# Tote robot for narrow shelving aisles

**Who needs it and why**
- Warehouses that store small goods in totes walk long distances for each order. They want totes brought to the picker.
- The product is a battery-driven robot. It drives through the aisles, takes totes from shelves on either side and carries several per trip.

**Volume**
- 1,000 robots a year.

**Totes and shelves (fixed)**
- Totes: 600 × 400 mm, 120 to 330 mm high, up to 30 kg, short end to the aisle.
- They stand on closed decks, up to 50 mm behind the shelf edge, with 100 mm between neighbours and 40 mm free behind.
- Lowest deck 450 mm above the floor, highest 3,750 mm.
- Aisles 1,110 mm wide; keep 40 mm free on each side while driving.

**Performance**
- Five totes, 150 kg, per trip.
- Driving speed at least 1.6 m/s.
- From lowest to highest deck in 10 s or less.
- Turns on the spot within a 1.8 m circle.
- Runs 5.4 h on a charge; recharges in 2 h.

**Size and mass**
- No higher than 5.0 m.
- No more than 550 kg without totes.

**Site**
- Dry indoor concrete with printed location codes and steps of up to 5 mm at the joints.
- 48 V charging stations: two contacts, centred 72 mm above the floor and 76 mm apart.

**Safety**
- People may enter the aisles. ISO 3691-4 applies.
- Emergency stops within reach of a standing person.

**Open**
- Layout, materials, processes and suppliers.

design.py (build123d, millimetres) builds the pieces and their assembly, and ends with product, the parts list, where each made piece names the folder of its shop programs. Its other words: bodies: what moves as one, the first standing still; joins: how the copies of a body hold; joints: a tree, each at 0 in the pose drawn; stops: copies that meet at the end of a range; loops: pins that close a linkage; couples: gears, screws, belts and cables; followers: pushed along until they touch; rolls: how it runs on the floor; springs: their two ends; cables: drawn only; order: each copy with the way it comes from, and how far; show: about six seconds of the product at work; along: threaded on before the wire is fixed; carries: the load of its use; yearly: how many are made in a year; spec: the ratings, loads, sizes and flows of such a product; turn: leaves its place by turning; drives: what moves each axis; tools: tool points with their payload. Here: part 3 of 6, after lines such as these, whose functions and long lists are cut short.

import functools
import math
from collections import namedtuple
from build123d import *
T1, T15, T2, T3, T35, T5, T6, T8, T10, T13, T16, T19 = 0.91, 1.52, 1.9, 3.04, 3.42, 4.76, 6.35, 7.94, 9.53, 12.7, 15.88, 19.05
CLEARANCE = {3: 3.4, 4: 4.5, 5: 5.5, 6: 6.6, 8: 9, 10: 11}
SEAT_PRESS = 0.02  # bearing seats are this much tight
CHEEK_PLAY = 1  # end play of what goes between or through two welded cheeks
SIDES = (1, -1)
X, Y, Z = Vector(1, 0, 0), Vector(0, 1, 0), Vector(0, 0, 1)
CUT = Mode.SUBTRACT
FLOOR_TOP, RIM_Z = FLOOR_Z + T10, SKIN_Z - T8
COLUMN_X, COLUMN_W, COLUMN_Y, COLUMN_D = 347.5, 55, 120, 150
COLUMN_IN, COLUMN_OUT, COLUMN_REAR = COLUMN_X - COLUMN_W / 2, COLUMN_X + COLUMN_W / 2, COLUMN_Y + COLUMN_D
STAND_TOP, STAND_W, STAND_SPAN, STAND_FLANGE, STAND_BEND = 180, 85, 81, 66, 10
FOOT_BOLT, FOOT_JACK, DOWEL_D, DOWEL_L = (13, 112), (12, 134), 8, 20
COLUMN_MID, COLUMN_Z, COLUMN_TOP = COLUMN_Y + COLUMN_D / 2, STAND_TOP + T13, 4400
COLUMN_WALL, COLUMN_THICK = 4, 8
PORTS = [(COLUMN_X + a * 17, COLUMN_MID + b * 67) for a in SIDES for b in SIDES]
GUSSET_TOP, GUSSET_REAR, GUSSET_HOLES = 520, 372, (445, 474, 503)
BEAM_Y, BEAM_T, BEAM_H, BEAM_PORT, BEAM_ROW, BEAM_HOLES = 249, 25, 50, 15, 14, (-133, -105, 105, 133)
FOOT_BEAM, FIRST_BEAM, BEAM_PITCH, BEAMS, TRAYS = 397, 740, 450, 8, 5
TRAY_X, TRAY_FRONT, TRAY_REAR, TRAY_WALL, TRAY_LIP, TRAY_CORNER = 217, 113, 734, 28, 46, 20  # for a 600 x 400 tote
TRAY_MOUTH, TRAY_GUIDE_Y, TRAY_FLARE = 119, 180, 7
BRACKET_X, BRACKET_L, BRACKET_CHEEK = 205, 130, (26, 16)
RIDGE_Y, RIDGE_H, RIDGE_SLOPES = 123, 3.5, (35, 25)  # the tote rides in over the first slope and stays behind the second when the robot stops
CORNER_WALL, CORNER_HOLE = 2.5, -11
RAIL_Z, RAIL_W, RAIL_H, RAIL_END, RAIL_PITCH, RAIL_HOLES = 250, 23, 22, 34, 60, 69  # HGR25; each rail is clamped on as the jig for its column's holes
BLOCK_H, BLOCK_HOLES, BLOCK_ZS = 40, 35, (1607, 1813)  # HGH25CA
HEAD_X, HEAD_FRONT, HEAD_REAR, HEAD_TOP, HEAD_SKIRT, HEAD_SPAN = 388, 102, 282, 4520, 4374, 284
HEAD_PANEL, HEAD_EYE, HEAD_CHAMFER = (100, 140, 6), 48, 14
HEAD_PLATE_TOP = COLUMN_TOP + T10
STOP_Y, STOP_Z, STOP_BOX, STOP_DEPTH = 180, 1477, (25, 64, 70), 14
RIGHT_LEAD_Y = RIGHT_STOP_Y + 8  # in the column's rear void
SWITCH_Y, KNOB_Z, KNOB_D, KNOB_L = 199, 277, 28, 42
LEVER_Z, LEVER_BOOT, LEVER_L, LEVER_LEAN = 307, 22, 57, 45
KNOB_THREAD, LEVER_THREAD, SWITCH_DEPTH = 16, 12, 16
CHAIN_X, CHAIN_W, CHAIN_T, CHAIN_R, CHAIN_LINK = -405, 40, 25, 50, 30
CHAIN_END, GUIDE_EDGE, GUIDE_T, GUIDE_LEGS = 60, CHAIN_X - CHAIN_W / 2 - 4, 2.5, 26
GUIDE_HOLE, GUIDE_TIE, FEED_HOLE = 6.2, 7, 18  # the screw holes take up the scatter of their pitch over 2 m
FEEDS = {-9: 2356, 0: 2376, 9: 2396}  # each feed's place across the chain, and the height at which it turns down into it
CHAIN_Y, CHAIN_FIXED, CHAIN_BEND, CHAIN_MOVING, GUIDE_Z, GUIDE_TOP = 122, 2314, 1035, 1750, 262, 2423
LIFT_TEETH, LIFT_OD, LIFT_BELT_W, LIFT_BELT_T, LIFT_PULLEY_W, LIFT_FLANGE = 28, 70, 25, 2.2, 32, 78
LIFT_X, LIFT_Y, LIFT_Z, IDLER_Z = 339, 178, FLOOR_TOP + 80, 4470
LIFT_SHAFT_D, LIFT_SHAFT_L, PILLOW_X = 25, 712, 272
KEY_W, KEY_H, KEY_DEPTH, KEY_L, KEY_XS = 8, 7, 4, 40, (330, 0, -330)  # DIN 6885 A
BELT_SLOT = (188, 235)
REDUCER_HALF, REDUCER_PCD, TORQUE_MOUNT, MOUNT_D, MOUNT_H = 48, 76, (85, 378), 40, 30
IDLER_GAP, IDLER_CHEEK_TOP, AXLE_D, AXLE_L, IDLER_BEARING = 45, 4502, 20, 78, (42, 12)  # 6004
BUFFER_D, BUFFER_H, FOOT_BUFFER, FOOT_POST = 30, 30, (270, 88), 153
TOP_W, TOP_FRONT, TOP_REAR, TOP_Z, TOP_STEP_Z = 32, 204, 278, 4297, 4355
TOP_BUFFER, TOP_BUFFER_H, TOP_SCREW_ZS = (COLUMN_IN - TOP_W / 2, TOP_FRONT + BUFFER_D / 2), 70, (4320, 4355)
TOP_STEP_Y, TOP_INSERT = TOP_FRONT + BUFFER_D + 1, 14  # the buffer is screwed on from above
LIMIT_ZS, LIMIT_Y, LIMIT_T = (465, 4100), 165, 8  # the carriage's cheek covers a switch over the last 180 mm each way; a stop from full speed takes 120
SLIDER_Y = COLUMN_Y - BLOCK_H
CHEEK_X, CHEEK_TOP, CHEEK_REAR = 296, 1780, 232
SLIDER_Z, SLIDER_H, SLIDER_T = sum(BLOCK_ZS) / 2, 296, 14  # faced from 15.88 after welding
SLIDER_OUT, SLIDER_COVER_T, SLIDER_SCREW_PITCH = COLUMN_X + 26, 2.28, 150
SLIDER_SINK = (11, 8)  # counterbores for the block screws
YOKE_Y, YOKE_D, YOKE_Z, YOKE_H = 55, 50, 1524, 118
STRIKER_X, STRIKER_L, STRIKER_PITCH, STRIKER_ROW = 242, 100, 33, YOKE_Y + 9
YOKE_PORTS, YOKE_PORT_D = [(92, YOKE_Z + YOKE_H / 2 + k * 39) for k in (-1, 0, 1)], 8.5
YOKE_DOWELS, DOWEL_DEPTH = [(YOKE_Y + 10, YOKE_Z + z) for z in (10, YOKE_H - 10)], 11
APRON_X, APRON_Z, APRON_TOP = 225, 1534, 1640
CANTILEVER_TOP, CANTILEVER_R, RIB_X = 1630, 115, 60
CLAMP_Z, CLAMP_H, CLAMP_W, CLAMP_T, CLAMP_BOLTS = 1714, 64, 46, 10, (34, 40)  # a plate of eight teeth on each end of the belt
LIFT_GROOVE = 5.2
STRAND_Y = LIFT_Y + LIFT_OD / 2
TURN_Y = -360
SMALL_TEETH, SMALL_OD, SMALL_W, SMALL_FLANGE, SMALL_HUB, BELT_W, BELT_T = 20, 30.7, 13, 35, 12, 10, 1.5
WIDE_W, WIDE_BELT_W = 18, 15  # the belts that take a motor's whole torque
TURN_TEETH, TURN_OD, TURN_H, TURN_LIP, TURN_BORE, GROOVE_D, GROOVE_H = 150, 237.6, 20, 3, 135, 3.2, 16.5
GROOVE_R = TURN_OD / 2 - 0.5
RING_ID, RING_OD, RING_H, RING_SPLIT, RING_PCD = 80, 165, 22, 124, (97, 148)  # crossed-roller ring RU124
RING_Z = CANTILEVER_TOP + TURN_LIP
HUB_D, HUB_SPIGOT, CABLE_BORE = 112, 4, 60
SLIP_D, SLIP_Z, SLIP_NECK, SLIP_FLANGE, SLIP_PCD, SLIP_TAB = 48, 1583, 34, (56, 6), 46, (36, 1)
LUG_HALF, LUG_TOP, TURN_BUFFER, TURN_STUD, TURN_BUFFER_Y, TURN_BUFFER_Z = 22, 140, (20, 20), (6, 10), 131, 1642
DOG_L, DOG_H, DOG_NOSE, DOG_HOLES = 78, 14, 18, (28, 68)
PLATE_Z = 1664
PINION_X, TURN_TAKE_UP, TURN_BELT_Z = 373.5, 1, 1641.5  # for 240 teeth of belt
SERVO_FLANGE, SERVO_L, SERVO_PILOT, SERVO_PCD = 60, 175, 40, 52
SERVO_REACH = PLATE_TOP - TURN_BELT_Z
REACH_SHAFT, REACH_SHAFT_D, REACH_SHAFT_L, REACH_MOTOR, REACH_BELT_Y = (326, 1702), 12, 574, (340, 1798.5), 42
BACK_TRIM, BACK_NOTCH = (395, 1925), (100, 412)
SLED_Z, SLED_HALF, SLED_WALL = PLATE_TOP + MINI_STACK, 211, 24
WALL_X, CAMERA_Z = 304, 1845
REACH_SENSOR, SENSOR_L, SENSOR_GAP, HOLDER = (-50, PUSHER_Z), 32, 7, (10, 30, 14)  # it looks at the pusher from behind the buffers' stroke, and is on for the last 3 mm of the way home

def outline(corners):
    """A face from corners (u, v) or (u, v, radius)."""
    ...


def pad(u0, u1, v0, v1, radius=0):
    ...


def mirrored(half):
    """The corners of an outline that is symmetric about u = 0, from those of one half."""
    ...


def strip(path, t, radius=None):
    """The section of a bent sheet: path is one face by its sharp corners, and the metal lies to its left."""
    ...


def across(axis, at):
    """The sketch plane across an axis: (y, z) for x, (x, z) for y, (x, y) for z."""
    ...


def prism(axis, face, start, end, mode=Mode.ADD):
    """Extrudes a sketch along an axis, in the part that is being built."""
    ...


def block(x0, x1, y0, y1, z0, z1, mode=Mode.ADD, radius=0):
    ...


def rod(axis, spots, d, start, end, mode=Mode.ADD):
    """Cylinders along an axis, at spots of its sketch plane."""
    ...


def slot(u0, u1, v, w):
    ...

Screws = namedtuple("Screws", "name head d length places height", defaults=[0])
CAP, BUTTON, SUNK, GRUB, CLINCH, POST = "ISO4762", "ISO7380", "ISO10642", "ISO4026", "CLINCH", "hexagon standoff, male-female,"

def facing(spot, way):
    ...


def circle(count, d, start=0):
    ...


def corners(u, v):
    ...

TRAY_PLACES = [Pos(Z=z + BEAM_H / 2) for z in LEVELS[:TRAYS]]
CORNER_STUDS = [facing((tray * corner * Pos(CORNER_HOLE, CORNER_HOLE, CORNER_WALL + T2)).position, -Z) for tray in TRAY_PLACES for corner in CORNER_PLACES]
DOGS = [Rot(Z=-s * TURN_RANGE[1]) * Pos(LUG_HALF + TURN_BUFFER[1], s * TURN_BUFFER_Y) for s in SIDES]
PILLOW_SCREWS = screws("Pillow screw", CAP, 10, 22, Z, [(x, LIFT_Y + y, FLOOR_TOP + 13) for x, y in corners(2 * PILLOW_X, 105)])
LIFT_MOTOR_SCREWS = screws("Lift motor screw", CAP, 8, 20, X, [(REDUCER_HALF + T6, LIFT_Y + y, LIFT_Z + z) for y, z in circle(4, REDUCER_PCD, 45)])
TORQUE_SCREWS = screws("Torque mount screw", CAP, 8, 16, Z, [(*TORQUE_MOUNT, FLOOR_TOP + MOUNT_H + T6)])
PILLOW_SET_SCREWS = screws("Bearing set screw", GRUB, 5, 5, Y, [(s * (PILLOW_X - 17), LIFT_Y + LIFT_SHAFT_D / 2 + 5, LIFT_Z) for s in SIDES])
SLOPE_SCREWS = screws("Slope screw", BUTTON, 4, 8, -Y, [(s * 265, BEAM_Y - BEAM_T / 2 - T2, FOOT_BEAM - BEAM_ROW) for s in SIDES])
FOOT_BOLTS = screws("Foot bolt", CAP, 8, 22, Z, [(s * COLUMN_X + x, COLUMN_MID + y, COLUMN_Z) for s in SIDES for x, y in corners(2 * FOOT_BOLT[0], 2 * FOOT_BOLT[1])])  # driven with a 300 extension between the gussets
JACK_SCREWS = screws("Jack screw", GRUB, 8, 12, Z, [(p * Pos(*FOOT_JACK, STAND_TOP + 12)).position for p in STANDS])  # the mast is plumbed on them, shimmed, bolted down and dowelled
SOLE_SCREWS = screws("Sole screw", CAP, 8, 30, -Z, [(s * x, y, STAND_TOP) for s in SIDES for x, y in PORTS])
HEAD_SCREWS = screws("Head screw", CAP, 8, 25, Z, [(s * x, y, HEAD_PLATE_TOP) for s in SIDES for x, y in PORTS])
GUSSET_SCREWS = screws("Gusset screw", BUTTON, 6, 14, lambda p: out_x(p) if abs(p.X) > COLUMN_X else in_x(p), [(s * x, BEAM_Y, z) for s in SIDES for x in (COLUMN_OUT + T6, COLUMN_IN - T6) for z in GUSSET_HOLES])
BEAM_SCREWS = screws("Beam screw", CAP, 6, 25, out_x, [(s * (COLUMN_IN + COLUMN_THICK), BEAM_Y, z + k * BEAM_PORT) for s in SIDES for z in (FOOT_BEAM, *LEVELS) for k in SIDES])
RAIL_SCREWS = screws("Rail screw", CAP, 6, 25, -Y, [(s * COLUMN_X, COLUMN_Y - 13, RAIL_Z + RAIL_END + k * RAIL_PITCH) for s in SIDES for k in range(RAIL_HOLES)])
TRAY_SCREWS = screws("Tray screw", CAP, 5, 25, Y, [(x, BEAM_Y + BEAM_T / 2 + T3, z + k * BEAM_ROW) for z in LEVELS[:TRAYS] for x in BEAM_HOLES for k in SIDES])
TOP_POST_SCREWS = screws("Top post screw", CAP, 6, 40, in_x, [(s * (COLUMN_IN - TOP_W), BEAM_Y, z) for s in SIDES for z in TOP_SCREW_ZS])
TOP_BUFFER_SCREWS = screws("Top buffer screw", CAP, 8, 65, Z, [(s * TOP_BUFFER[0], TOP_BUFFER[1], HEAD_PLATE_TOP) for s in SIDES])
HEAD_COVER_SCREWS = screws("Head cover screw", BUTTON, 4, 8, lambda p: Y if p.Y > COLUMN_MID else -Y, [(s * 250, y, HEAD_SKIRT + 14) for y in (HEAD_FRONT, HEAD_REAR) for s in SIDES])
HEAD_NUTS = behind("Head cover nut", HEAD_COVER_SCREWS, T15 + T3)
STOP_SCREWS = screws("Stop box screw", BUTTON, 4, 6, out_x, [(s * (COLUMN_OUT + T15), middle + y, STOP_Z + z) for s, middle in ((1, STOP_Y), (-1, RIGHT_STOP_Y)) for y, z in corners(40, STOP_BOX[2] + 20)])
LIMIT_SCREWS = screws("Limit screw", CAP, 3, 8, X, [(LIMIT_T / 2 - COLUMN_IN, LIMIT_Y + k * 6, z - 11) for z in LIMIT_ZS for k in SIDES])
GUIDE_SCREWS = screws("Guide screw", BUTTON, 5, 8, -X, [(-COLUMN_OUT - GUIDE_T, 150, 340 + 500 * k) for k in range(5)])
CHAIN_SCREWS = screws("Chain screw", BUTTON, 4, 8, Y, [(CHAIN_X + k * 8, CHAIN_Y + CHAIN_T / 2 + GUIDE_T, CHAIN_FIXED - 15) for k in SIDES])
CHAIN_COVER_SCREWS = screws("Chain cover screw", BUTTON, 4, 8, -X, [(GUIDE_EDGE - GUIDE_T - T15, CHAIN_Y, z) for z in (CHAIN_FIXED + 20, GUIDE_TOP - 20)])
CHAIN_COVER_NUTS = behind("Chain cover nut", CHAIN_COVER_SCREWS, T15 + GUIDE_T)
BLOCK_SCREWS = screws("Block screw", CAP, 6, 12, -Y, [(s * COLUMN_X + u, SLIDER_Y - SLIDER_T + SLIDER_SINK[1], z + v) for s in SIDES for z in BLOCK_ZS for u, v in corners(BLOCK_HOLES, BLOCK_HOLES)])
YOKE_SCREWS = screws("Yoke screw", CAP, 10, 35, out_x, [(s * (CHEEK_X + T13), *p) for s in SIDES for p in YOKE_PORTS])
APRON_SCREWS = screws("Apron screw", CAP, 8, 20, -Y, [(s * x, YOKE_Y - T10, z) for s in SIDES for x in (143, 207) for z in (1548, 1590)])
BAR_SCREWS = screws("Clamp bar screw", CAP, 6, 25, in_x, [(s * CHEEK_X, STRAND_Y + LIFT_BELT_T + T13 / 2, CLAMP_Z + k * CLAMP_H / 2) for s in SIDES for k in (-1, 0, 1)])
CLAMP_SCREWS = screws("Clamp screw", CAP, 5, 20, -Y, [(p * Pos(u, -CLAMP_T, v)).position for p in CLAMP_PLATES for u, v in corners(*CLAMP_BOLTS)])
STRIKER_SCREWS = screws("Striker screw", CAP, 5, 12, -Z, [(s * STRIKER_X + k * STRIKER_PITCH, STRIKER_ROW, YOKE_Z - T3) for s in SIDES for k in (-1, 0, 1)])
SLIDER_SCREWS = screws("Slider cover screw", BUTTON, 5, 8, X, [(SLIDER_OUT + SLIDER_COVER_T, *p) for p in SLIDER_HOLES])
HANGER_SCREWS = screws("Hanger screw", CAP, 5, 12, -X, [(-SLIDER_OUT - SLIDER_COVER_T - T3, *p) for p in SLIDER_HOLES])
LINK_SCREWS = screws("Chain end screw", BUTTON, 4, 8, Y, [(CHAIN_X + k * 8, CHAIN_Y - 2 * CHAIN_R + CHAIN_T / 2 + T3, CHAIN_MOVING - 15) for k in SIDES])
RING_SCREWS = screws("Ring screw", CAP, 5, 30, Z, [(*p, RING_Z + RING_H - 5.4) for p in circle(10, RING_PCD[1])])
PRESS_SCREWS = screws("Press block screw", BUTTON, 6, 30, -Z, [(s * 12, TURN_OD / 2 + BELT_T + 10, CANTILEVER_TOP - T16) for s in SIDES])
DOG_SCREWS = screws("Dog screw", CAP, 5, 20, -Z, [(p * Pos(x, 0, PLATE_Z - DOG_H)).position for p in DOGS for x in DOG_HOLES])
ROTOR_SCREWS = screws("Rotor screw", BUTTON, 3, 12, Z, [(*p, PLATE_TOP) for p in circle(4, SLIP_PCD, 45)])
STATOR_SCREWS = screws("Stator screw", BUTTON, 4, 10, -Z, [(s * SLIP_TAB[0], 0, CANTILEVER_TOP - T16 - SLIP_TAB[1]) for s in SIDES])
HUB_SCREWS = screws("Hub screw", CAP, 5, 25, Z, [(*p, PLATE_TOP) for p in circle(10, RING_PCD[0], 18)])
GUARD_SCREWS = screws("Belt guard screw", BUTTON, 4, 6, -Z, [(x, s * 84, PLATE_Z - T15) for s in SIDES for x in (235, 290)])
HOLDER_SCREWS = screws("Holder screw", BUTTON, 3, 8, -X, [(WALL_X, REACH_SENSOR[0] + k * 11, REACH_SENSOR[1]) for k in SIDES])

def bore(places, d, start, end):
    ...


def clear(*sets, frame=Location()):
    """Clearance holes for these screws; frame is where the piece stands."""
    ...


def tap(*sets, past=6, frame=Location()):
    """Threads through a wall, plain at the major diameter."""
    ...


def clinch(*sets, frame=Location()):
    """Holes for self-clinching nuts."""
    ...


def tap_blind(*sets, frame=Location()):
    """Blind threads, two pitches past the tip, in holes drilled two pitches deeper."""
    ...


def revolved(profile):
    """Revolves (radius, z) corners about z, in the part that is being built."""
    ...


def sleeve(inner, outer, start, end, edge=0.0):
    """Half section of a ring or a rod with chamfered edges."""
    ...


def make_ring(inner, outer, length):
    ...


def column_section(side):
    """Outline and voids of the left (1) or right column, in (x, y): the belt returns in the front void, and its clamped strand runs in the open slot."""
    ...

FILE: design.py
def column(side):
    outer, voids = column_section(side)
    with BuildPart() as post:
        with BuildSketch(Plane.XY.offset(COLUMN_Z)):
            add(outline(outer))
            add([outline(void) for void in voids], mode=CUT)
            with Locations(*[(side * x, y) for x, y in PORTS]):
                Circle(3.4, mode=CUT)
        extrude(amount=COLUMN_TOP - COLUMN_Z)
        tap(SOLE_SCREWS, HEAD_SCREWS, past=2.5)
        tap(RAIL_SCREWS, GUSSET_SCREWS, TOP_POST_SCREWS, LIMIT_SCREWS, GUIDE_SCREWS, past=1.5)
        tap(STOP_SCREWS, past=4)
        clear(BEAM_SCREWS)
        bore(BEAM_SCREWS.places, 11, -COLUMN_W, -COLUMN_W / 2)
        if side > 0:
            for z, d in ((KNOB_Z, KNOB_THREAD), (LEVER_Z, LEVER_THREAD)):  # M16 x 1 and M12 x 1
                rod("x", [(SWITCH_Y, z)], d, COLUMN_OUT - COLUMN_THICK, COLUMN_OUT, CUT)
            rod("x", [(STOP_Y - 8, STOP_Z)], 9, COLUMN_OUT - 5, COLUMN_OUT, CUT)  # stop button's cable
        else:
            rod("x", [(LIMIT_Y, z + 3) for z in LIMIT_ZS], 9, -COLUMN_IN - COLUMN_WALL - 1, -COLUMN_IN, CUT)  # limit switches' cables
            rod("x", [(RIGHT_LEAD_Y, STOP_Z)], 9, -COLUMN_OUT, COLUMN_THICK + 1 - COLUMN_OUT, CUT)  # stop button's cable
    return post.part


def make_left_column():
    return column(1)


def make_right_column():
    return column(-1)


def make_sole_plate():
    with BuildPart() as sole:
        block(-STAND_W / 2, STAND_W / 2, COLUMN_MID - STAND_SPAN - STAND_FLANGE, GUSSET_REAR + 8, STAND_TOP, COLUMN_Z, radius=5)
        block(-24, 24, COLUMN_Y + 17, BELT_SLOT[0] + 2, STAND_TOP, COLUMN_Z, CUT, radius=2)  # returning belt and cables
        block(-24, 24, STRAND_Y - 5.5, STRAND_Y + 4.5, STAND_TOP, COLUMN_Z, CUT, radius=2)  # no finger passes beside the open strand
        rod("z", [(0, RIGHT_LEAD_Y)], 12, STAND_TOP, COLUMN_Z, CUT)  # right stop button's cable
        clear(FOOT_BOLTS, SOLE_SCREWS, frame=Pos(COLUMN_X))
        for way, d in ((1, JACK_SCREWS.d), (-1, DOWEL_D)):
            rod("z", [(way * k * FOOT_JACK[0], COLUMN_MID + k * FOOT_JACK[1]) for k in SIDES], d, STAND_TOP, COLUMN_Z, CUT)
    return sole.part


def make_gusset():
    notch = FOOT_BEAM + BEAM_H / 2 + 10
    with BuildPart() as gusset:
        prism("x", outline([(COLUMN_REAR + 2, COLUMN_Z), (GUSSET_REAR, COLUMN_Z), (GUSSET_REAR, 250, 20), (292, GUSSET_TOP, 8), (237, GUSSET_TOP, 5), (237, notch, 5), (COLUMN_REAR + 2, notch, 5)]), -T6 / 2, T6 / 2)
        rod("x", [(BEAM_Y, z) for z in GUSSET_HOLES], CLEARANCE[6], -T6, T6, CUT)
    return gusset.part


def beam_section():
    t, h = BEAM_T / 2, BEAM_H / 2
    grooves = [p for z in (BEAM_ROW, -BEAM_ROW) for p in ((-t, z + 1.5, 0.5), (1.5 - t, z + 1.5, 0.5), (1.5 - t, z - 1.5, 0.5), (-t, z - 1.5, 0.5))]
    return [(-t, -h, 2), (t, -h, 2), (t, h, 2), (-t, h, 2), *grooves], [[(4 - t, -8, 1.5), (t - 4, -8, 1.5), (t - 4, 8, 1.5), (4 - t, 8, 1.5)]]


def beam(holes):
    outer, voids = beam_section()
    with BuildPart() as bar:
        with BuildSketch(across("x", -COLUMN_IN)):
            add(outline(outer))
            add(outline(voids[0]), mode=CUT)
            with Locations((0, BEAM_PORT), (0, -BEAM_PORT)):
                Circle(2.5, mode=CUT)
        extrude(amount=2 * COLUMN_IN)
        tap(BEAM_SCREWS._replace(places=[p for p in BEAM_SCREWS.places if abs(p.position.Z - FOOT_BEAM) < BEAM_H]), past=2, frame=Pos(0, BEAM_Y, FOOT_BEAM))
        for d, spots in holes.items():
            rod("y", spots, d, -BEAM_T, BEAM_T, CUT)
    return bar.part


def make_crossbeam():
    return beam({TRAY_SCREWS.d: [(x, k * BEAM_ROW) for x in BEAM_HOLES for k in SIDES]})


def make_foot_beam():
    return beam({TRAY_SCREWS.d: [(x, BEAM_ROW) for x in BEAM_HOLES], SLOPE_SCREWS.d: [(p.position.X, -BEAM_ROW) for p in SLOPE_SCREWS.places]})


def make_tray():
    """Each side wall runs in one piece from the tall, flared mouth down to the rear."""
    x, root, end = TRAY_X, TRAY_GUIDE_Y + 4, TRAY_REAR - TRAY_CORNER
    lead_in, back = (math.tan(math.radians(a)) for a in RIDGE_SLOPES)
    with BuildPart() as tray:
        prism("y", strip(mirrored([(-x, TRAY_LIP), (-x, 0)]), T2), root, end)
        prism("x", outline([(root, TRAY_LIP), (end, TRAY_LIP), (end, TRAY_WALL)]), -x, x, CUT)
        for s in SIDES:
            prism("z", strip([(s * (x + TRAY_FLARE), TRAY_MOUTH), (s * x, TRAY_GUIDE_Y), (s * x, root)][::s], T2), 2.5 * T2, TRAY_LIP)
        fillet([e for e in tray.edges().group_by(Axis.Z)[-1] if e.center().Y < TRAY_MOUTH + 1], 6)
        prism("x", strip([(TRAY_FRONT, RIDGE_H - (RIDGE_Y - TRAY_FRONT) * lead_in), (RIDGE_Y, RIDGE_H), (RIDGE_Y + RIDGE_H / back, 0), (root, 0)], T2), 3 * T2 - x, x - 3 * T2)
        prism("x", strip([(end - 10, 0), (TRAY_REAR, 0), (TRAY_REAR, TRAY_WALL)], T2), TRAY_CORNER - x, x - TRAY_CORNER)
        rod("z", [(p.position.X, p.position.Y) for p in CORNER_STUDS[:2]], 4, 0, T2, CUT)
    return tray.part


def make_corner_stud():
    """A self-clinching stud, whose head lies flush in the tray's floor."""
    with BuildPart() as stud:
        rod("z", [(0, 0)], 4, 0, 10)
    return stud.part


def make_tray_bracket():
    """Its leg lies on the back of the crossbeam, and its shallow cheeks prop the tray under its walls."""
    face, half, (root, tip) = BEAM_Y + BEAM_T / 2, BRACKET_X, BRACKET_CHEEK
    with BuildPart() as bracket:
        prism("y", strip(mirrored([(half, -root), (half, 0)]), T3), face, face + BRACKET_L)
        block(9 - half, half - 9, face, face + 10, -root, 0, CUT)
        prism("x", outline([(face + 20, -root), (face + BRACKET_L, -root), (face + BRACKET_L, -tip)]), -half, half, CUT)
        prism("x", strip([(face + 20, 0), (face, 0), (face, 2 - BEAM_H)], T3), 12 - half, half - 12)
        clear(TRAY_SCREWS, frame=TRAY_PLACES[0])
    return bracket.part


def make_tray_corner():
    """Its foot lies under the tray, so that the tote slides on a flush floor."""
    r, w, top = TRAY_CORNER, CORNER_WALL, TRAY_WALL + CORNER_WALL
    with BuildPart() as corner:
        prism("z", outline([(-20, -20, 4), (r - 9, -20, 3), (r - 9, 0.4), (0.4, r - 9), (-20, r - 9, 3)]), 0, w)
        with BuildPart() as post:
            revolve(Plane.XZ * outline([(0, 0), (r, 0), (r - 0.32, top), (r - w + 0.32, top), (r - w, w), (0, w)]), Axis.Z, 90)
            prism("x", outline([(0.4, 0), (r, 0), (r, top), (1, top)]), 0, r, Mode.INTERSECT)
            prism("y", outline([(0.4, 0), (r, 0), (r, top), (1, top)]), 0, r, Mode.INTERSECT)
        rod("z", [(CORNER_HOLE, CORNER_HOLE)], CLEARANCE[4], 0, w, CUT)
    return corner.part


def rail_profile(width, height, play=0.0):
    """Section of a profile rail about its foot: the waist holds the blocks."""
    w, waist = width / 2 + play, width / 2 - 0.12 * width + play
    return outline(mirrored([(w, -play), (w, 0.35 * height + play), (waist, 0.5 * height + play), (waist, 0.62 * height - play), (w, 0.77 * height - play), (w, height + play)]))


def make_lift_rail():
    with BuildPart() as rail:
        prism("z", Pos(0, COLUMN_Y) * Rot(Z=180) * rail_profile(RAIL_W, RAIL_H), RAIL_Z, COLUMN_TOP - 2)
        places = [Pos(-COLUMN_X) * p for p in RAIL_SCREWS.places[:RAIL_HOLES]]
        bore(places, 7, 0, RAIL_H)
        bore(places, 11, -RAIL_H, 0)
    return rail.part


def make_lift_block():
    with BuildPart() as runner:
        block(-24, 24, SLIDER_Y, COLUMN_Y - 5.5, -29, 29)
        block(-23, 23, SLIDER_Y + 1, COLUMN_Y - 5.5, -42, 42)  # ball returns and wipers
        prism("z", Pos(0, COLUMN_Y) * Rot(Z=180) * rail_profile(RAIL_W, RAIL_H, 0.04), -42, 42, CUT)
        rod("y", corners(BLOCK_HOLES, BLOCK_HOLES), 6, SLIDER_Y, SLIDER_Y + 8, CUT)
    return runner.part


def make_head_plate():
    with BuildPart() as plate:
        block(8 - HEAD_X, HEAD_X - 8, HEAD_FRONT + T15, HEAD_REAR - T15, COLUMN_TOP, HEAD_PLATE_TOP, radius=4)
        for s in SIDES:
            block(s * LIFT_X - 16, s * LIFT_X + 16, LIFT_Y - 41, LIFT_Y + 41, COLUMN_TOP, HEAD_PLATE_TOP, CUT, radius=3)
        block(-240, 240, HEAD_FRONT + 40, HEAD_REAR - 40, COLUMN_TOP, HEAD_PLATE_TOP, CUT, radius=25)
        clear(HEAD_SCREWS, TOP_BUFFER_SCREWS)
    return plate.part


def make_head_channel():
    a, b = HEAD_FRONT + T15, HEAD_REAR - T15
    with BuildPart() as channel:
        prism("x", strip([(a, COLUMN_TOP), (a, HEAD_SKIRT), (b, HEAD_SKIRT), (b, COLUMN_TOP)], T3), -HEAD_SPAN, HEAD_SPAN)
        clinch(HEAD_NUTS)
    return channel.part


def make_idler_cheek():
    with BuildPart() as cheek:
        prism("x", outline([(LIFT_Y - 30, HEAD_PLATE_TOP), (LIFT_Y + 30, HEAD_PLATE_TOP), (LIFT_Y + 30, IDLER_CHEEK_TOP, 10), (LIFT_Y - 30, IDLER_CHEEK_TOP, 10)]), -T13 / 2, T13 / 2)
        prism("x", Pos(LIFT_Y, IDLER_Z) * Rot(Z=90) * slot(-20, 18, 0, AXLE_D + 0.3), -T13, T13, CUT)  # take-up
        rod("z", [(0, LIFT_Y)], CLEARANCE[6], IDLER_Z, IDLER_CHEEK_TOP, CUT)
    return cheek.part


def make_idler_axle():
    with BuildPart() as axle:
        revolved(sleeve(0, AXLE_D - 0.01, -AXLE_L / 2, AXLE_L / 2, 1))
        rod("x", [(0, s * (IDLER_GAP + T13) / 2) for s in SIDES], 6, -AXLE_D, AXLE_D, CUT)
    return axle.part


def make_idler_roller():
    """Toothed like the drive pulley, so that the belt runs on its lands and between the flanges."""
    with BuildPart() as roller:
        toothed(LIFT_TEETH, LIFT_OD, LIFT_GROOVE, LIFT_PULLEY_W, LIFT_FLANGE)
        rod("z", [(0, 0)], IDLER_BEARING[0] - 4, -LIFT_PULLEY_W, LIFT_PULLEY_W, CUT)
        for s in SIDES:
            rod("z", [(0, 0)], IDLER_BEARING[0] - SEAT_PRESS, s * (LIFT_PULLEY_W / 2 - IDLER_BEARING[1]), s * LIFT_PULLEY_W, CUT)
    return roller.part


def make_idler_spacer():
    return make_ring(AXLE_D + 0.2, 26, (IDLER_GAP - LIFT_PULLEY_W - CHEEK_PLAY) / 2)


def make_head_cover():
    x, (flat, ramp, proud), face, start = HEAD_X, HEAD_PANEL, HEAD_FRONT + T15, HEAD_FRONT + HEAD_CHAMFER + T15
    with BuildPart() as cover:
        prism("y", strip(mirrored([(x, COLUMN_TOP + 3), (x, HEAD_TOP)]), T15), start, HEAD_REAR - 2 * T15 - 2)
        prism("x", strip([(HEAD_REAR, HEAD_SKIRT), (HEAD_REAR, HEAD_TOP), (HEAD_REAR - 20, HEAD_TOP)], T15), 2 * T15 + 2 - x, x - 2 * T15 - 2)
        prism("z", outline(mirrored([(x - 3 * T15, start), (x - 3 * T15, start - 3), (x - HEAD_CHAMFER - 1.5, face), (ramp + 5, face), (ramp, face + 0.2), (flat, face - proud + 0.2)])), HEAD_TOP - T15, HEAD_TOP)
        rod("x", [(LIFT_Y, IDLER_Z + 3)], HEAD_EYE, -x, x, CUT)
        clear(HEAD_COVER_SCREWS)
    return cover.part


def make_head_front():
    flat, ramp, proud = HEAD_PANEL
    with BuildPart() as front:
        prism("z", strip(mirrored([(-HEAD_X, HEAD_FRONT + HEAD_CHAMFER), (HEAD_CHAMFER - HEAD_X, HEAD_FRONT), (-ramp, HEAD_FRONT), (-flat, HEAD_FRONT - proud)]), T15), HEAD_SKIRT, HEAD_TOP)
        for s in SIDES:  # the rails pass here
            prism("y", outline([(s * HEAD_SPAN, HEAD_SKIRT), (s * (HEAD_SPAN + 16), COLUMN_TOP + 3, 4), (s * HEAD_X, COLUMN_TOP + 3), (s * HEAD_X, HEAD_SKIRT)]), 0, HEAD_REAR, CUT)
            prism("y", pad(s * (HEAD_X - HEAD_CHAMFER - 4), s * HEAD_X, COLUMN_TOP, HEAD_PLATE_TOP + 2), 0, HEAD_REAR, CUT)  # the head plate's corner
        clear(HEAD_COVER_SCREWS)
    return front.part


def make_top_post():
    """A stepped block on the column's inner face, under the head plate; the square buffer sits in its step."""
    with BuildPart() as post:
        block(-TOP_W / 2, TOP_W / 2, TOP_FRONT, TOP_REAR, TOP_Z, COLUMN_TOP)
        block(-TOP_W / 2, TOP_W / 2, TOP_FRONT, TOP_STEP_Y, TOP_Z, TOP_STEP_Z, CUT)
        clear(TOP_POST_SCREWS, TOP_BUFFER_SCREWS, frame=Pos(TOP_BUFFER[0]))
    return post.part


def make_top_buffer():
    """It hangs from z = 0."""
    with BuildPart() as rubber:
        block(-BUFFER_D / 2, BUFFER_D / 2, -BUFFER_D / 2, BUFFER_D / 2, -TOP_BUFFER_H, 0)
        fillet(rubber.edges().group_by(Axis.Z)[0] + rubber.edges().filter_by(Axis.Z), 2)
        rod("z", [(0, 0)], TOP_BUFFER_SCREWS.d, -TOP_INSERT, 0, CUT)
    return rubber.part


def make_foot_post():
    with BuildPart() as post:
        revolved(sleeve(0, BUFFER_D, 0, FOOT_POST))
        tap_blind(Screws("", CAP, 8, 16, [facing((0, 0, 0), -Z), facing((0, 0, FOOT_POST), Z)]))
    return post.part


def make_buffer(d=BUFFER_D, height=BUFFER_H, stud=(8, 15)):
    with BuildPart() as rubber:
        revolved([(0, -stud[1]), (stud[0] / 2, -stud[1]), (stud[0] / 2, 0), (d / 2, 0), (d / 2, height, height / 7.5), (0, height)])
    return rubber.part


def make_limit_switch():
    with BuildPart() as switch:
        prism("x", pad(LIMIT_Y - 10, LIMIT_Y + 10, -16, 16, 1), -COLUMN_IN, LIMIT_T - COLUMN_IN)
        clear(LIMIT_SCREWS, frame=Pos(Z=LIMIT_ZS[0]))
        bore([Pos(Z=-LIMIT_ZS[0]) * p for p in LIMIT_SCREWS.places[:2]], 6, -LIMIT_T, 0)
    return switch.part


def make_stop_box():
    depth, w, h = STOP_BOX
    face = COLUMN_OUT + depth
    with BuildPart() as box:
        hat = [(COLUMN_OUT, -h / 2 - 18), (COLUMN_OUT, T15 - h / 2), (face - T15, T15 - h / 2), (face - T15, h / 2 - T15), (COLUMN_OUT, h / 2 - T15), (COLUMN_OUT, h / 2 + 18)]
        prism("y", strip([(x, STOP_Z + z) for x, z in hat[::-1]], T15), STOP_Y - w / 2 + 4, STOP_Y + w / 2 - 4)
        prism("z", strip([(COLUMN_OUT + 1, STOP_Y - w / 2), (face, STOP_Y - w / 2), (face, STOP_Y + w / 2), (COLUMN_OUT + 1, STOP_Y + w / 2)], T15), STOP_Z - h / 2 + 4, STOP_Z + h / 2 - 4)
        rod("x", [(STOP_Y, STOP_Z)], 22.5, face - T15, face, CUT)  # 22 mm command device
        clear(STOP_SCREWS)
    return box.part


def make_reset_knob():
    r, neck = KNOB_D / 2, KNOB_D / 2 - 4
    with BuildPart() as knob:
        revolved([(0, -SWITCH_DEPTH), (KNOB_THREAD / 2, -SWITCH_DEPTH), (KNOB_THREAD / 2, 0), (r - 1, 0), (r - 1, 6, 1.5), (neck, 6), (neck, 19),
                  (r, 19, 2), (r, KNOB_L - 5, 3), (8, KNOB_L - 5), (8, KNOB_L, 2), (0, KNOB_L)])
    return knob.part


def make_power_lever():
    """It stands along z, and its lever leans toward x in a tapered boot."""
    r, pivot = LEVER_BOOT / 2, 10
    with BuildPart() as stem:
        revolved([(0, 0), (r - 1, 0), (3.5, LEVER_L / 2, 2), (2, LEVER_L / 2 + 2), (2, LEVER_L), (0, LEVER_L)])
        with Locations((0, 0, LEVER_L)):
            Sphere(5)
    with BuildPart() as lever:
        revolved([(0, -SWITCH_DEPTH), (LEVER_THREAD / 2, -SWITCH_DEPTH), (LEVER_THREAD / 2, 0), (r + 2, 0), (r + 2, 4, 1), (r, 4), (r, pivot + r, r - 1), (0, pivot + r)])
        add(Pos(Z=pivot) * Rot(Y=LEVER_LEAN) * stem.part)
    return lever.part


def guide_section():
    """In (x, y): a foot on the column, the web behind the chain, and a flange beside it."""
    web, foot, edge, t = CHAIN_Y + CHAIN_T / 2, -COLUMN_OUT, GUIDE_EDGE, GUIDE_T
    near, far = web - GUIDE_LEGS, web + GUIDE_LEGS
    return [(edge, near, 1), (edge, web, 1), (foot, web, 1), (foot, far, 1), (foot - t, far, 1), (foot - t, web + t, 1), (edge - t, web + t, 2), (edge - t, near, 1)]


def make_chain_guide():
    web = CHAIN_Y + CHAIN_T / 2
    with BuildPart() as guide:
        prism("z", outline(guide_section()), GUIDE_Z, GUIDE_TOP)
        rod("y", [(CHAIN_X, z) for z in range(380, CHAIN_FIXED - 100, 150)], GUIDE_TIE, web, web + GUIDE_T, CUT)  # for cable ties
        rod("y", [(CHAIN_X - shift, z - 3.5) for shift, z in FEEDS.items()], FEED_HOLE, web, web + GUIDE_T, CUT)
        bore(GUIDE_SCREWS.places, GUIDE_HOLE, 0, GUIDE_T)
        clear(CHAIN_SCREWS)
        clinch(CHAIN_COVER_NUTS)
    return guide.part

def make_chain_cover():
    """Hides the feeds where they turn down into the chain."""
    face = CHAIN_Y - CHAIN_T / 2 - 3
    with BuildPart() as cover:
        prism("z", strip([(-COLUMN_OUT - 4, face), (GUIDE_EDGE - GUIDE_T, face), (GUIDE_EDGE - GUIDE_T, CHAIN_Y + 10)], T15), CHAIN_FIXED + 2, GUIDE_TOP)
        clear(CHAIN_COVER_SCREWS)
    return cover.part


def chain_run(y, bottom, top, fixing):
    """A straight run of the cable chain below one of its end links."""
    with BuildPart() as chain:
        block(CHAIN_X - CHAIN_W / 2, CHAIN_X + CHAIN_W / 2, y - CHAIN_T / 2, y + CHAIN_T / 2, bottom, top)
        block(CHAIN_X - CHAIN_W / 2 + 4, CHAIN_X + CHAIN_W / 2 - 4, y - CHAIN_T / 2 + 5, y + CHAIN_T / 2 - 5, bottom, top, CUT)
        gaps = [Pos(CHAIN_X - CHAIN_W / 2 + 4, y - CHAIN_T / 2, z) for z in range(bottom + 10, top - 30, CHAIN_LINK)]  # between the crossbars
        add([gap * Solid.make_box(CHAIN_W - 8, 6, 12) for gap in gaps], mode=CUT)
        tap(fixing, past=1)
    return chain.part


def make_cable_chain():
    return chain_run(CHAIN_Y, CHAIN_BEND, CHAIN_FIXED, CHAIN_SCREWS)


def make_chain_end():
    return chain_run(CHAIN_Y - 2 * CHAIN_R, CHAIN_MOVING - CHAIN_END, CHAIN_MOVING, LINK_SCREWS)


# ---------------------------------------------------------------- lift drive

def belt_face(a, ra, b, rb):
    """What a taut belt on two wheels encloses."""
    a, b = Vector(*a), Vector(*b)
    way = (b - a).normalized()
    angle = math.degrees(math.acos((ra - rb) / (b - a).length))
    up, down = way.rotate(Axis.Z, angle), way.rotate(Axis.Z, -angle)
    return Face(Wire([Edge.make_three_point_arc(a + up * ra, a - way * ra, a + down * ra), Edge.make_line(a + down * ra, b + down * rb),
                      Edge.make_three_point_arc(b + down * rb, b + way * rb, b + up * rb), Edge.make_line(b + up * rb, a + up * ra)]))


def belt(axis, a, da, b, db, width=BELT_W, t=BELT_T):
    """The back of a toothed belt, lying on the pulleys' tips; its teeth, and the joint of an open-ended one, are left out."""
    with BuildPart() as band:
        prism(axis, belt_face(a, da / 2 + t, b, db / 2 + t), -width / 2, width / 2)
        prism(axis, belt_face(a, da / 2, b, db / 2), -width / 2, width / 2, CUT)
    return band.part


def make_lift_belt():
    return belt("x", (LIFT_Y, LIFT_Z), LIFT_OD, (LIFT_Y, IDLER_Z), LIFT_OD, LIFT_BELT_W, LIFT_BELT_T)


def toothed(teeth, od, groove, width, flange):
    """A flanged pulley about z with round tooth gaps."""
    rod("z", [(0, 0)], od, -width / 2, width / 2)
    rod("z", circle(teeth, od - groove / 3), groove, -width / 2, width / 2, CUT)
    for s in SIDES:
        rod("z", [(0, 0)], flange, s * width / 2, s * (width / 2 - 1.2))


def make_lift_pulley():
    with BuildPart() as pulley:
        toothed(LIFT_TEETH, LIFT_OD, LIFT_GROOVE, LIFT_PULLEY_W, LIFT_FLANGE)
        rod("z", [(0, 0)], 50, -34, -LIFT_PULLEY_W / 2)
        rod("z", [(0, 0)], LIFT_SHAFT_D, -34, LIFT_PULLEY_W, CUT)
        block(0, LIFT_SHAFT_D / 2 + KEY_H - KEY_DEPTH + 0.3, -KEY_W / 2, KEY_W / 2, -34, LIFT_PULLEY_W, CUT)
        rod("y", [(0, -25)], 6, -25, 25, CUT)
    return pulley.part


def make_lift_shaft():
    r = LIFT_SHAFT_D / 2
    with BuildPart() as shaft:
        revolve(outline([(v, u) for u, v in sleeve(0, LIFT_SHAFT_D, -LIFT_SHAFT_L / 2, LIFT_SHAFT_L / 2, 1)]), Axis.X)
        for x in KEY_XS:
            prism("z", slot(x - KEY_L / 2, x + KEY_L / 2, 0, KEY_W), r - KEY_DEPTH, r, CUT)
    return shaft.part


def make_key():
    with BuildPart() as key:
        prism("z", slot(-KEY_L / 2, KEY_L / 2, 0, KEY_W), 0, KEY_H)
    return key.part


def make_pillow_block():
    with BuildPart() as housing:
        block(-25, 25, LIFT_Y - 70, LIFT_Y + 70, FLOOR_TOP, FLOOR_TOP + 13, radius=10)
        block(-10, 10, LIFT_Y - 28, LIFT_Y + 28, FLOOR_TOP, LIFT_Z)
        rod("x", [(LIFT_Y, LIFT_Z)], 72, -13, 13)
        rod("x", [(LIFT_Y, LIFT_Z)], 34.1, -13, 13, CUT)
        clear(PILLOW_SCREWS, frame=Pos(PILLOW_X))
    return housing.part


def make_pillow_ring():
    with BuildPart() as ring:
        rod("x", [(LIFT_Y, LIFT_Z)], 34, -21, 13)
        rod("x", [(LIFT_Y, LIFT_Z)], LIFT_SHAFT_D, -21, 13, CUT)
        rod("y", [(-17, LIFT_Z)], PILLOW_SET_SCREWS.d, LIFT_Y - 17, LIFT_Y + 17, CUT)
    return ring.part


def make_lift_motor():
    """Bevel-planetary reducer that floats on the lift shaft, with an 80 mm servo motor, brake and encoder behind it."""
    half = REDUCER_HALF
    with BuildPart() as motor:
        prism("x", outline([(LIFT_Y - half, LIFT_Z - half, 20), (LIFT_Y + 56, LIFT_Z - half, 6), (LIFT_Y + 56, LIFT_Z + half, 6), (LIFT_Y - half, LIFT_Z + half, 20)]), -half, half)
        rod("y", [(0, LIFT_Z)], 86, LIFT_Y + 56, LIFT_Y + 100)
        prism("y", pad(-40, 40, LIFT_Z - 40, LIFT_Z + 40, 10), LIFT_Y + 100, LIFT_Y + 275)
        rod("y", [(0, LIFT_Z)], 74, LIFT_Y + 275, LIFT_Y + 312)
        block(-54, -40, LIFT_Y + 235, LIFT_Y + 270, LIFT_Z - 14, LIFT_Z + 14)  # power and encoder sockets
        rod("x", [(LIFT_Y, LIFT_Z)], 45.1, -half, half, CUT)
        tap(LIFT_MOTOR_SCREWS, past=3)
    return motor.part


def make_torque_arm():
    """Keeps the reducer from turning, through a rubber mount"""
    (x, y), r, seat, foot = TORQUE_MOUNT, MOUNT_D / 2, FLOOR_TOP + MOUNT_H, LIFT_Z - 30
    with BuildPart() as arm:
        prism("x", outline([(LIFT_Y - 44, LIFT_Z - 44, 20), (LIFT_Y + 44, LIFT_Z - 44, 20), (y - 80, foot), (y + r, foot), (y + r, LIFT_Z + 5, 10), (LIFT_Y + 44, LIFT_Z + 44, 20), (LIFT_Y - 44, LIFT_Z + 44, 20)]), REDUCER_HALF, REDUCER_HALF + T6)
        prism("y", strip([(REDUCER_HALF, foot), (REDUCER_HALF, seat), (x + r, seat)], T6, 9), y - r, y + r)
        rod("x", [(LIFT_Y, LIFT_Z)], 54, REDUCER_HALF, REDUCER_HALF + T6, CUT)
        clear(LIFT_MOTOR_SCREWS, TORQUE_SCREWS)
    return arm.part


def make_torque_mount():
    with BuildPart() as rubber:
        revolved([(0, -9), (4, -9), (4, 0), (MOUNT_D / 2, 0), (MOUNT_D / 2, MOUNT_H), (4, MOUNT_H), (4, MOUNT_H - 12), (0, MOUNT_H - 12)])
    return rubber.part


def make_lift_quill():
    with BuildPart() as quill:
        rod("x", [(0, 0)], 45, -48, 48)
        for s in SIDES:
            rod("x", [(0, 0)], 52, s * 48.2, s * 58)
        rod("x", [(0, 0)], 45, -58, 58)
        rod("x", [(0, 0)], LIFT_SHAFT_D, -58, 58, CUT)
        block(-58, 58, -KEY_W / 2, KEY_W / 2, 0, LIFT_SHAFT_D / 2 + KEY_H - KEY_DEPTH + 0.3, CUT)
    return quill.part


# ---------------------------------------------------------------- carriage

def make_carriage_cheek():
    with BuildPart() as cheek:
        prism("x", outline([(YOKE_Y, YOKE_Z, 3), (YOKE_Y + 70, YOKE_Z, 8), (CHEEK_REAR, CLAMP_Z - 55, 15), (CHEEK_REAR, CHEEK_TOP, 3), (YOKE_Y + 55, CHEEK_TOP, 10), (YOKE_Y + 30, CHEEK_TOP - 10, 5), (SLIDER_Y - SLIDER_T - 3, CHEEK_TOP - 10, 3), (YOKE_Y, YOKE_Z + YOKE_H, 10)]), -T13 / 2, T13 / 2)
        rod("x", YOKE_DOWELS, DOWEL_D, -T13, T13, CUT)
        clear(YOKE_SCREWS, BAR_SCREWS, frame=Pos(CHEEK_X + T13 / 2))
    return cheek.part


def make_slider_plate(t=SLIDER_T):
    """Its back, the seat of two blocks, lies on y = 0 and is milled and drilled after welding."""
    with BuildPart() as plate:
        prism("y", outline([(CHEEK_X + T13, -SLIDER_H / 2), (SLIDER_OUT, -SLIDER_H / 2, 3), (SLIDER_OUT, SLIDER_H / 2, 3), (CHEEK_X + T13, SLIDER_H / 2)]), -SLIDER_T, t - SLIDER_T)
        clear(BLOCK_SCREWS, frame=SLIDERS[0])
        bore([SLIDERS[0].inverse() * p for p in BLOCK_SCREWS.places], SLIDER_SINK[0], -SLIDER_SINK[1], 0)
        tap_blind(HANGER_SCREWS, frame=SLIDERS[1])
    return plate.part


def make_slider_cover():
    """A smooth angle over the slider plate's screws and the sides of its blocks."""
    front = -SLIDER_T - SLIDER_COVER_T
    with BuildPart() as cover:
        prism("z", strip([(SLIDER_OUT, BLOCK_H - 6), (SLIDER_OUT, front), (CHEEK_X + T13 + 4, front)], SLIDER_COVER_T), -SLIDER_H / 2, SLIDER_H / 2)
        clear(SLIDER_SCREWS, frame=SLIDERS[0])
    return cover.part


SLIDERS = [Pos(0, SLIDER_Y, SLIDER_Z) * Rot(Y=90 - 90 * s) for s in SIDES]


def yoke_section():
    a, b, z0, z1 = YOKE_Y, YOKE_Y + YOKE_D, YOKE_Z, YOKE_Z + YOKE_H
    grooves = [p for z in (1607, 1569) for p in ((a, z + 3, 0.5), (a + 3, z + 3, 0.5), (a + 3, z - 3, 0.5), (a, z - 3, 0.5))]
    bosses = [p for y, z in YOKE_PORTS for p in ((b - 5, z - 10, 1), (y - 10, z - 10, 8), (y - 10, z + 10, 8), (b - 5, z + 10, 1))]
    return [(a, z0, 3), (b, z0, 3), (b, z1, 3), (a, z1, 3), *grooves], [[(a + 19, z1 - 5, 1), (a + 19, z1 - 14, 2), (a + 10, z1 - 20, 2), (a + 10, z0 + 20, 2), (a + 19, z0 + 14, 2), (a + 19, z0 + 5, 1), (b - 5, z0 + 5, 2), *bosses, (b - 5, z1 - 5, 2)]]


def make_yoke():
    outer, voids = yoke_section()
    with BuildPart() as yoke:
        with BuildSketch(across("x", -CHEEK_X)):
            add(outline(outer))
            add(outline(voids[0]), mode=CUT)
            with Locations(*YOKE_PORTS):
                Circle(YOKE_PORT_D / 2, mode=CUT)
        extrude(amount=2 * CHEEK_X)
        tap(YOKE_SCREWS, APRON_SCREWS, past=3)
        tap_blind(STRIKER_SCREWS)
        for s in SIDES:
            rod("x", YOKE_DOWELS, DOWEL_D, s * CHEEK_X, s * (CHEEK_X - DOWEL_DEPTH - 3), CUT)
    return yoke.part


def make_striker_plate():
    """Under each end of the yoke, it lands on the foot buffer."""
    with BuildPart() as plate:
        block(-STRIKER_L / 2, STRIKER_L / 2, YOKE_Y, YOKE_Y + YOKE_D, YOKE_Z - T3, YOKE_Z, radius=3)
        clear(STRIKER_SCREWS, frame=Pos(STRIKER_X))
    return plate.part


def make_apron():
    with BuildPart() as apron:
        prism("y", pad(-APRON_X, APRON_X, APRON_Z, APRON_TOP, 4), YOKE_Y - T10, YOKE_Y)
        clear(APRON_SCREWS)
    return apron.part


def make_cantilever():
    root, r = YOKE_Y - T10 - TURN_Y, CANTILEVER_R
    with BuildPart() as arm:
        prism("z", outline(mirrored([(r - 8, -r, 0.85 * r), (APRON_X - 35, root - 30, 20), (APRON_X - 35, root)])), CANTILEVER_TOP - T16, CANTILEVER_TOP)
        block(-35, 35, 165, root - 45, 0, CANTILEVER_TOP, CUT, radius=25)
        rod("z", [(0, 0)], CABLE_BORE, 0, CANTILEVER_TOP, CUT)
        tap(RING_SCREWS, STATOR_SCREWS, past=8)
        clear(PRESS_SCREWS)
    return arm.part


def make_cantilever_rib():
    root, top = YOKE_Y - T10, CANTILEVER_TOP - T16
    with BuildPart() as rib:
        prism("x", outline([(root, top - 8), (root - 8, top), (root - 200, top), (root - 200, top - 8), (root - 14, APRON_Z + 8), (root, APRON_Z + 8)]), -T10 / 2, T10 / 2)
    return rib.part


CLAMPS = [Pos(0, STRAND_Y + LIFT_BELT_T, CLAMP_Z) * Rot(Y=90 - 90 * s) for s in SIDES]


def make_clamp_bar():
    with BuildPart() as bar:
        prism("y", pad(CHEEK_X + T13, LIFT_X + CLAMP_W / 2 + 1, -CLAMP_H, CLAMP_H), 0, T13)
        tap(CLAMP_SCREWS, frame=CLAMPS[0])
        tap_blind(BAR_SCREWS, frame=CLAMPS[0])
    return bar.part


def clamp_section():
    """In (y, z): the lands lie on y = 0, with a gap for each 8M tooth."""
    half, r = CLAMP_H / 2 - 0.2, LIFT_GROOVE / 2
    gaps = [p for z in range(4 - CLAMP_H // 2, CLAMP_H // 2, 8) for p in ((0, z - r, 0.5), (-3.6, z - r, 2.5), (-3.6, z + r, 2.5), (0, z + r, 0.5))]
    return [(-CLAMP_T, -half, 1), (0, -half), *gaps, (0, half), (-CLAMP_T, half, 1)]


def make_clamp_plate():
    """Screwed down on both sides of the belt, it squeezes it against the bar"""
    with BuildPart() as plate:
        prism("x", outline(clamp_section()), -CLAMP_W / 2, CLAMP_W / 2)
        rod("y", corners(*CLAMP_BOLTS), CLEARANCE[CLAMP_SCREWS.d], -CLAMP_T, 0, CUT)
    return plate.part


def make_chain_hanger():
    face, edge, back = CHAIN_Y - 2 * CHAIN_R + CHAIN_T / 2, -SLIDER_OUT - SLIDER_COVER_T, SLIDER_Y + 2
    low, high, arm = SLIDER_Z - SLIDER_SCREW_PITCH / 2 - 10, SLIDER_Z + SLIDER_SCREW_PITCH / 2 + 10, CHAIN_MOVING - 54
    with BuildPart() as hanger:
        prism("z", strip([(CHAIN_X - CHAIN_W / 2 - 2, face), (edge, face), (edge, back)], T3), low, high)
        side = [(face, arm), (face + 20, arm, 4), (back - 18, low, 4), (back, low, 4), (back, high, 4), (back - 18, high, 4), (face + 20, CHAIN_MOVING, 4), (face, CHAIN_MOVING)]
        prism("x", outline(side), GUIDE_EDGE, edge, Mode.INTERSECT)
        clear(HANGER_SCREWS, LINK_SCREWS)
    return hanger.part


# ---------------------------------------------------------------- fork turn

def make_turn_pulley():
    r, seat = TURN_OD / 2, RING_OD / 2 + 0.02
    with BuildPart() as pulley:
        revolved([(TURN_BORE / 2, 0), (r, 0), (r, TURN_H), (seat + 0.8, TURN_H), (seat, TURN_H - 0.8), (seat, TURN_LIP), (TURN_BORE / 2, TURN_LIP)])
        rod("z", circle(TURN_TEETH, 2 * GROOVE_R), GROOVE_D, TURN_H - GROOVE_H, TURN_H, CUT)  # HTD 5M
        clear(RING_SCREWS, frame=Pos(Z=CANTILEVER_TOP))
    return pulley.part


def make_outer_ring():
    with BuildPart() as ring:
        revolved([(RING_SPLIT / 2, RING_Z), (RING_OD / 2, RING_Z), (RING_OD / 2, RING_Z + RING_H), (RING_SPLIT / 2, RING_Z + RING_H), (RING_SPLIT / 2, RING_Z + 15), (RING_SPLIT / 2 + 4, RING_Z + 11), (RING_SPLIT / 2, RING_Z + 7)])
        clear(RING_SCREWS)
        bore(RING_SCREWS.places, 9.5, -6, 0)
    return ring.part


def make_inner_ring():
    r = RING_SPLIT / 2 - 0.05
    with BuildPart() as ring:
        revolved([(RING_ID / 2, RING_Z), (r, RING_Z), (r, RING_Z + 7), (r + 4, RING_Z + 11), (r, RING_Z + 15), (r, RING_Z + RING_H), (RING_ID / 2, RING_Z + RING_H)])
        tap(HUB_SCREWS, past=15)
    return ring.part


def make_turn_hub():
    h, spigot, r = PLATE_Z - RING_Z - RING_H, RING_ID / 2 - 0.02, CABLE_BORE / 2
    with BuildPart() as hub:
        revolved([(r, -HUB_SPIGOT), (spigot - 0.8, -HUB_SPIGOT), (spigot, 0.8 - HUB_SPIGOT), (spigot, 0), (HUB_D / 2, 0), (HUB_D / 2, h), (r, h)])
        clear(HUB_SCREWS, frame=Pos(Z=RING_Z + RING_H))
    return hub.part


def make_press_block():
    """Holds the turn belt in the fixed pulley's teeth, where it never lifts off; it is also the lug for the turn's stops and the home sensor's target."""
    y = TURN_OD / 2 + BELT_T
    with BuildPart() as shoe:
        block(-LUG_HALF, LUG_HALF, y - 12, LUG_TOP, CANTILEVER_TOP, CANTILEVER_TOP + T19, radius=2)
        rod("z", [(0, 0)], 2 * y, CANTILEVER_TOP, CANTILEVER_TOP + T19, CUT)
        tap(PRESS_SCREWS)
    return shoe.part


def make_turn_dog():
    """Hangs under the fork plate, and the buffer on its nose meets the press block at an end of the turn"""
    nose = TURN_BUFFER_Z - TURN_BUFFER[0] / 2
    with BuildPart() as dog:
        prism("y", outline([(0, nose), (DOG_NOSE, nose), (DOG_NOSE + 2, PLATE_Z - DOG_H, 2), (DOG_L, PLATE_Z - DOG_H), (DOG_L, PLATE_Z), (0, PLATE_Z)]), -T16 / 2, T16 / 2)
        tap_blind(Screws("", CAP, *TURN_STUD, [facing((0, 0, TURN_BUFFER_Z), -X)]))
        clear(DOG_SCREWS, frame=DOGS[0])
    return dog.part


def make_slip_stator():
    under, (reach, t) = CANTILEVER_TOP - T16, SLIP_TAB
    with BuildPart() as stator:
        revolved([(0, SLIP_Z), (SLIP_D / 2, SLIP_Z), (SLIP_D / 2, PLATE_Z - SLIP_FLANGE[1] - 0.2), (10.05, PLATE_Z - SLIP_FLANGE[1] - 0.2), (10.05, under), (0, under)])
        prism("z", slot(-reach - 8, reach + 8, 0, 16), under - t, under)  # a spring tab takes the torque and lets the body follow the rotor
        clear(STATOR_SCREWS)
    return stator.part


def make_slip_rotor():
    (d, t), low = SLIP_FLANGE, CANTILEVER_TOP - T16 + 0.2
    with BuildPart() as rotor:
        revolved([(0, low), (10, low), (10, PLATE_Z - t), (d / 2, PLATE_Z - t), (d / 2, PLATE_Z), (SLIP_NECK / 2, PLATE_Z), (SLIP_NECK / 2, SLED_Z - 2), (0, SLED_Z - 2)])
        tap(ROTOR_SCREWS, past=0.4)
    return rotor.part


def make_turn_belt():
    return belt("z", (0, 0), TURN_OD, (PINION_X, 0), SMALL_OD, WIDE_BELT_W)


def make_fork_motor():
    """Planetary reducer, 60 mm servo motor, brake, encoder and driver in one; the shaft points to -z."""
    half = SERVO_FLANGE / 2
    with BuildPart() as motor:
        rod("z", [(0, 0)], SERVO_PILOT, -3, 0)
        rod("z", [(0, 0)], SERVO_FLANGE + 2, 0, 50)
        block(-half, half, -half, half, 50, SERVO_L - 22, radius=7)
        rod("z", [(0, 0)], SERVO_FLANGE - 4, SERVO_L - 22, SERVO_L)
        rod("z", [(0, 0)], 17.1, -3, 20, CUT)
        rod("z", circle(4, SERVO_PCD, 45), 5, 0, 12, CUT)
    return motor.part


def pin_height(width):
    """The cross pin lies in the middle of a pulley's hub."""
    return (width + SMALL_HUB) / 2


def make_fork_motor_shaft():
    with BuildPart() as shaft:
        rod("z", [(0, 0)], 17, -4, 20)
        rod("z", [(0, 0)], REACH_SHAFT_D, -SERVO_REACH - WIDE_W / 2, 0)
        rod("x", [(0, pin_height(WIDE_W) - SERVO_REACH)], 4, -10, 10, CUT)
    return shaft.part


def make_pulley(width):
    with BuildPart() as pulley:
        toothed(SMALL_TEETH, SMALL_OD, GROOVE_D, width, SMALL_FLANGE)
        rod("z", [(0, 0)], 22, width / 2, width / 2 + SMALL_HUB)
        rod("z", [(0, 0)], REACH_SHAFT_D, -width, width + SMALL_HUB, CUT)
        rod("x", [(0, pin_height(width))], 4, -12, 12, CUT)
    return pulley.part


def make_cross_pin(d=4, length=20):
    with BuildPart() as pin:
        rod("x", [(0, 0)], d, -length / 2, length / 2)
    return pin.part


def make_belt_guard():
    low, half = TURN_BELT_Z - 20, 73
    with BuildPart() as guard:
        prism("x", strip(mirrored([(-half - 20, PLATE_Z - T15), (-half, PLATE_Z - T15), (-half, low)]), T15), 215, BACK_NOTCH[1] - 8)
        clear(GUARD_SCREWS)
    return guard.part


def make_sensor():
    with BuildPart() as sensor:
        revolved(sleeve(0, 8, 0, SENSOR_L, 0.5))
    return sensor.part


def make_sensor_holder():
    t, w, h = HOLDER
    with BuildPart() as holder:
        prism("x", pad(-w / 2, w / 2, -h / 2, h / 2, 2), 0, t)
        rod("x", [(0, 0)], 8, 0, t, CUT)
        tap(HOLDER_SCREWS, frame=Pos(WALL_X + T2, *REACH_SENSOR))
    return holder.part
